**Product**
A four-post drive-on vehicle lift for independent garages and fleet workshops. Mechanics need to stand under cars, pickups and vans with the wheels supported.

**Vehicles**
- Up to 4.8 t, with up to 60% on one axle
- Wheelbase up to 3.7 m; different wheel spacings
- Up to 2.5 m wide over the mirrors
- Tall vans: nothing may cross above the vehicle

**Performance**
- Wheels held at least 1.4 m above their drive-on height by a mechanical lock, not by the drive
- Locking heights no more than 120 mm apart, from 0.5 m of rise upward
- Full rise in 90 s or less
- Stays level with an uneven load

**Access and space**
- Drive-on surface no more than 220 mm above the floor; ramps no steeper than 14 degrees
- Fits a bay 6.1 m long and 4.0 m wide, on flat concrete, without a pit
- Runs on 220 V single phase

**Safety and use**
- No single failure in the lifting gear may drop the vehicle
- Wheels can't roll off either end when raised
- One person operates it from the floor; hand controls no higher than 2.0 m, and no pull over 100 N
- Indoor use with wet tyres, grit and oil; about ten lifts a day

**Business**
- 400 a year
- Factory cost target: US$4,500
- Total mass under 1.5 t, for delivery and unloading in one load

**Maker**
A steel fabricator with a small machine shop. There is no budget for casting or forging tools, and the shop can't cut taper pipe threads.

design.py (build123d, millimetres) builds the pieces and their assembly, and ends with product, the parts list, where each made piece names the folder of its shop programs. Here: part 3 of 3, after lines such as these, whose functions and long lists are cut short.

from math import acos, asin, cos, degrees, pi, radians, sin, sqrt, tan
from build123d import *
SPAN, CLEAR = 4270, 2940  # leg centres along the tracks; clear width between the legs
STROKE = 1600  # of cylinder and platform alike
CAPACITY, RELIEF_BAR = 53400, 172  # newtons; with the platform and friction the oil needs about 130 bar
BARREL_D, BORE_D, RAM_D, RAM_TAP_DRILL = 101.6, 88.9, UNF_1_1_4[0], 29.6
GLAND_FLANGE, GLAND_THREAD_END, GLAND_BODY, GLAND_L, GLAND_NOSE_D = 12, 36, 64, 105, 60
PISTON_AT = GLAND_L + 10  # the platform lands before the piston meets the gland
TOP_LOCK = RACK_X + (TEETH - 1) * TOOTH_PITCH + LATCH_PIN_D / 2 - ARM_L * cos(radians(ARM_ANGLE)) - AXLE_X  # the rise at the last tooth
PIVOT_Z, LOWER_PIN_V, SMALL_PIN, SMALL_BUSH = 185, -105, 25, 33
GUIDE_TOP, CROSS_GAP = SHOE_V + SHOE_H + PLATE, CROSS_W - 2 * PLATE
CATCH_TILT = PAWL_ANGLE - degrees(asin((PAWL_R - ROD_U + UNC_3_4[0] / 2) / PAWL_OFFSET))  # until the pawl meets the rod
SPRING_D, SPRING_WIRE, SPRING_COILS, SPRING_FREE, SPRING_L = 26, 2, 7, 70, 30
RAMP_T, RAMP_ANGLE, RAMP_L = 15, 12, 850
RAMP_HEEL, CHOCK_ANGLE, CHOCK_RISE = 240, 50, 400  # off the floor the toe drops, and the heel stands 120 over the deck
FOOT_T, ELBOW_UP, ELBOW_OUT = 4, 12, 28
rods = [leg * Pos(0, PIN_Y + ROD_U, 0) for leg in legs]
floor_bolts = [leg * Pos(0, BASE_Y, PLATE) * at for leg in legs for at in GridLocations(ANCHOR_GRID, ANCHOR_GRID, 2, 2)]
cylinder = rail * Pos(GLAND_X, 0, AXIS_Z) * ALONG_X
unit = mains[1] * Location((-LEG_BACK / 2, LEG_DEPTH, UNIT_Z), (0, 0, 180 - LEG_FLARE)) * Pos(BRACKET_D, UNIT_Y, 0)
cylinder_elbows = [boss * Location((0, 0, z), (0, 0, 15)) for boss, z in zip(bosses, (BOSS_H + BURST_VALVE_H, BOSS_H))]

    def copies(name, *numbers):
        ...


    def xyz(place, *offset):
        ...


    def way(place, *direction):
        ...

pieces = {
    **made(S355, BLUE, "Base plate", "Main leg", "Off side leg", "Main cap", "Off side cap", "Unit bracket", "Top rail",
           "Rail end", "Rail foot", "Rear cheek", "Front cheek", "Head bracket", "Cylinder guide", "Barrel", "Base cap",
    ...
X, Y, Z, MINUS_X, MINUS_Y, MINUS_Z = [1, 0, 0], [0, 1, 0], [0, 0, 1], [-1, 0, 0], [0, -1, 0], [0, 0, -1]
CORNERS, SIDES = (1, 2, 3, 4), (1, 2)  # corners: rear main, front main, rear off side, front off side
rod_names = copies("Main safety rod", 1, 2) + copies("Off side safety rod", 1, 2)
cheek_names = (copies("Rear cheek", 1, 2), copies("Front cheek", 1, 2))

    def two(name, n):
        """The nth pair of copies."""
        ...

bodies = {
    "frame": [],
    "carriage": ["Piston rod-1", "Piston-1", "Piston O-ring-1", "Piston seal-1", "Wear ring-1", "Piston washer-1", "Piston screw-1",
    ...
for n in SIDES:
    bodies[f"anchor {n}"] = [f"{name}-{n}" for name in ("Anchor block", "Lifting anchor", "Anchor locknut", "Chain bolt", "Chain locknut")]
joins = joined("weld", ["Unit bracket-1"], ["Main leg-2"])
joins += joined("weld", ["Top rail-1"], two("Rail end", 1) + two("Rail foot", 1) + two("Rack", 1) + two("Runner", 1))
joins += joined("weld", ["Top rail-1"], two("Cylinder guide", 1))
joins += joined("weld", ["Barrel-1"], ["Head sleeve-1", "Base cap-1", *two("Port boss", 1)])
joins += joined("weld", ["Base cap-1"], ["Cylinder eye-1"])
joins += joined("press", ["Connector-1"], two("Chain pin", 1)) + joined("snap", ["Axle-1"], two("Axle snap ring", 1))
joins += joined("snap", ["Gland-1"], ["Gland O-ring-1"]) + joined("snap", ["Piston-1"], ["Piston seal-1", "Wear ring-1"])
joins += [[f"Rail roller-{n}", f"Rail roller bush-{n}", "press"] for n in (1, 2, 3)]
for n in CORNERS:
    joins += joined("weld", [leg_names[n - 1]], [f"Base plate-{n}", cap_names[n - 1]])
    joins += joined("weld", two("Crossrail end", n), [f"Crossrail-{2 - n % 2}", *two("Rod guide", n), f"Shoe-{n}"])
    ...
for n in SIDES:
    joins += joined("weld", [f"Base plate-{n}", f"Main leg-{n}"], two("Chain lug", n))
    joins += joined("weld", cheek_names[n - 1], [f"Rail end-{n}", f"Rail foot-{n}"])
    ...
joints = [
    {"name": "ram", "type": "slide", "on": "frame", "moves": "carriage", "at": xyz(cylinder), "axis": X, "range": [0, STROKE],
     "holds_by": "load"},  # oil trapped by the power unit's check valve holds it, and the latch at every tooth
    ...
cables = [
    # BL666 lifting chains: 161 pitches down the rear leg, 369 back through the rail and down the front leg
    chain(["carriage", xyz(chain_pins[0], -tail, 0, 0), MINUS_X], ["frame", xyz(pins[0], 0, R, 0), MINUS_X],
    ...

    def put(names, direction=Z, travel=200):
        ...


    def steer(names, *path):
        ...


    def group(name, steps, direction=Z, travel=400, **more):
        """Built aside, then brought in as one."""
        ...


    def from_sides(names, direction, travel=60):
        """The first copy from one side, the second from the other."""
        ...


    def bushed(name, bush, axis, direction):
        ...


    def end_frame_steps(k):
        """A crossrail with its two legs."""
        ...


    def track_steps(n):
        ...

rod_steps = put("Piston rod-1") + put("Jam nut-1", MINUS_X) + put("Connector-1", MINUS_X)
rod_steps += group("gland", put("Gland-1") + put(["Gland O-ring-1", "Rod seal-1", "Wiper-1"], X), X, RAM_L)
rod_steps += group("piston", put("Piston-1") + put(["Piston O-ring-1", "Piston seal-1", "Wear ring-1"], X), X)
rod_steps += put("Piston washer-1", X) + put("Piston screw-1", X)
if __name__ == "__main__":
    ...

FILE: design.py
    cylinder_steps = put("Barrel-1") + from_sides(["Base cap-1", "Head sleeve-1"], X) + put("Cylinder eye-1", X) + put(two("Port boss", 1))
    cylinder_steps += group("rod", rod_steps, MINUS_X) + put("Hose burst valve-1") + put(two("Elbow", 1))
    cylinder_steps += put(two("Lifting chain end", 1), MINUS_X) + put(two("Chain pin", 1), Y) + put("Axle-1", Y)
    cylinder_steps += bushed("Wheel-1", "Wheel bush-1", Y, MINUS_Y) + bushed("Wheel-2", "Wheel bush-2", Y, Y)

    rail_steps = put("Top rail-1") + from_sides(two("Rail end", 1), MINUS_X) + put(two("Rail foot", 1) + two("Rack", 1), MINUS_Z)
    rail_steps += put(two("Runner", 1))
    rail_steps += put(cheek_names[0] + cheek_names[1]) + put(two("Head bracket", 1), Y) + from_sides(two("Cylinder guide", 1), Y)
    for n in (1, 2, 3):
        rail_steps += bushed(f"Rail roller-{n}", f"Rail roller bush-{n}", Y, Z)
    rail_steps += group("cylinder", cylinder_steps) + put(copies("Rail pin", 1, 2, 3, 4), MINUS_Y)
    rail_steps += put(copies("Keeper", 1, 2, 3)) + put("Keeper-4", MINUS_Z, 30)
    rail_steps += put(copies("Keeper lock washer", *range(1, 9)), MINUS_Y) + put(copies("Keeper screw", *range(1, 9)), MINUS_Y)
    rail_steps += put("Release ear-1", Y) + put("Latch pin-1", MINUS_Y)
    stack = ("Cam sleeve-1", "Latch cam-1", "Cam washer-1", "Cam washer-2", "Latch ear-1", "Cam washer-3", "Cam locknut-1")
    rail_steps += group("ear with cam", put("Cam screw-1") + [step for name in stack for step in put(name, MINUS_Y)], MINUS_Y)
    for name in ("Axle snap ring", "Latch washer", "Latch locknut"):
        rail_steps += from_sides(two(name, 1), MINUS_Y)

    order = group("rear frame", end_frame_steps(1)) + group("front frame", end_frame_steps(2), X) + group("top rail", rail_steps)
    for row, out in (((1, 2, 5, 6), -200), ((3, 4, 7, 8), 200)):
        for names in (copies("Washer", *[2 * n - 1 for n in row]), copies("Bolt", *row)):
            order += steer(names, [0, 0, -110], [0, -400, 0])
        for names in (copies("Washer", *[2 * n for n in row]), copies("Lock washer", *row), copies("Nut", *row)):
            order += steer(names, [0, 0, 24 - 6 * names[0].startswith("Nut")], [0, out, 0])
    order += put(two("Rod nut", 3), Z, 500)
    for side in (-1, 1):
        numbers = [n for n, at in enumerate(floor_bolts, 1) if side * (abs(at.position.X) - SPAN / 2) * at.position.X > 0]
        order += steer(copies("Floor anchor", *numbers), [0, 0, 60], [300 * side, 0, 0])
    order += steer(two("Lifting chain end", 2), [0, 0, 60], [0, -400, 0]) + put(two("Chain bolt", 1), MINUS_Y, 400)
    order += steer(two("Chain locknut", 1), [0, 15, 0], [0, 0, 80], [0, -400, 0])
    order += [{"put": copies("Chain master link", *CORNERS), "in_place": "opened"}]
    order += group("track 1", track_steps(1)) + group("track 2", track_steps(2))
    order += put(["Power unit-1", "Push button-1", "Lowering handle-1"], way(unit, 1, 0, 0))
    order += steer(copies("Unit bolt", *CORNERS), way(unit, -27, 0, 0), way(unit, 0, -300, 0))
    for n, out in ((1, -200), (2, 200)):
        order += steer(two("Unit locknut", n), way(unit, 18, 0, 0), way(unit, 0, out, 0))
    order += put(two("Elbow", 2), way(unit, 0, -1, 0), 40)
    # The tracks are clamped last, from below, with the platform raised
    order += put(copies("Track clamp", *CORNERS), MINUS_Z, 30)
    for name, first in (("Washer", 25), ("Lock washer", 13), ("Clamp bolt", 1)):
        order += put(copies(name, *range(first, first + 8)), MINUS_Z)

    product = {
        "name": "Four post drive-on vehicle lift", "yearly": 400,
        "pieces": pieces, "bodies": bodies, "joins": joins, "joints": joints, "cables": cables, "order": order,
        "couples": [{"follows": "lift", "drive": "ram", "ratio": 1, "cable": True}],
        "followers": [{"joint": "latch", "between": ["Latch pin-1", "Rack-1", "Top rail-1"], "toward": -1},
                      {"joint": "cam", "between": ["Latch cam-1", "Runner-1"], "toward": 1}],
        "stops": [{"joint": "lift", "at": 0, "between": ["Crossrail end-1", "Base plate-1"]},
                  {"joint": "ram", "at": STROKE, "between": ["Piston screw-1", "Base cap-1"]},
                  *[{"joint": f"catch {n}", "at": CATCH_TILT, "between": [f"Pawl-{n}", rod_names[n - 1]]} for n in CORNERS],
                  *[{"joint": f"ramp {n}", "at": angle, "between": [f"Ramp-{n}", f"Ramp bracket-{2 * n}"]}
                    for n in SIDES for angle in (0, CHOCK_ANGLE - RAMP_ANGLE)]],
        "springs": [{"copy": f"Catch spring-{n}", "from": ["platform", xyz(rods[n - 1], 0, 0, PIVOT_Z + GUIDE_TOP)],
                     "to": [f"catch {n}", xyz(rods[n - 1], 0, 0, PIVOT_Z + GUIDE_TOP + SPRING_L)]} for n in CORNERS],
        "show": [{"move": {"button": 3}, "seconds": 0.4},
                 {"move": {"ram": CHOCK_RISE, **{f"ramp {n}": CHOCK_ANGLE - RAMP_ANGLE for n in SIDES}}, "seconds": 1.2, "steady": True},
                 {"move": {"ram": STROKE}, "seconds": 3.6, "steady": True},
                 {"move": {"button": 0}, "seconds": 0.3}, {"move": {"handle": 15}, "seconds": 0.3},
                 {"move": {"ram": round(TOP_LOCK) + 1}, "seconds": 0.6}, {"move": {"handle": 0}, "seconds": 0.3}],
        "carries": [{"on": two("Track", 1), "newtons": CAPACITY}],
        "spec": {"volts": 220, "watts": 2200,
                 "work": [{"drive": "ram", "by": "fluid", "out": "lift", "travel": STROKE, "newtons": CAPACITY,
                           "rated": round(RELIEF_BAR / 10 * pi / 4 * (BORE_D ** 2 - RAM_D ** 2))}],
                 "loads": [{"in": "Barrel-1", "bar": RELIEF_BAR}, {"on": "End stop-1", "newtons": CAPACITY / 5, "way": X}],
                 "flows": [{"of": "oil", "bar": RELIEF_BAR, "in": xyz(cylinder_elbows[0], ELBOW_OUT - 4, 0, ELBOW_UP),
                            "out": xyz(cylinder, 0, (BORE_D + GLAND_NOSE_D) / 4, (GLAND_L + PISTON_AT) / 2), "bore": 6}]},
        "stands": False, "mounted": copies("Base plate", *CORNERS) + copies("Floor anchor", *range(1, 17)),
    }
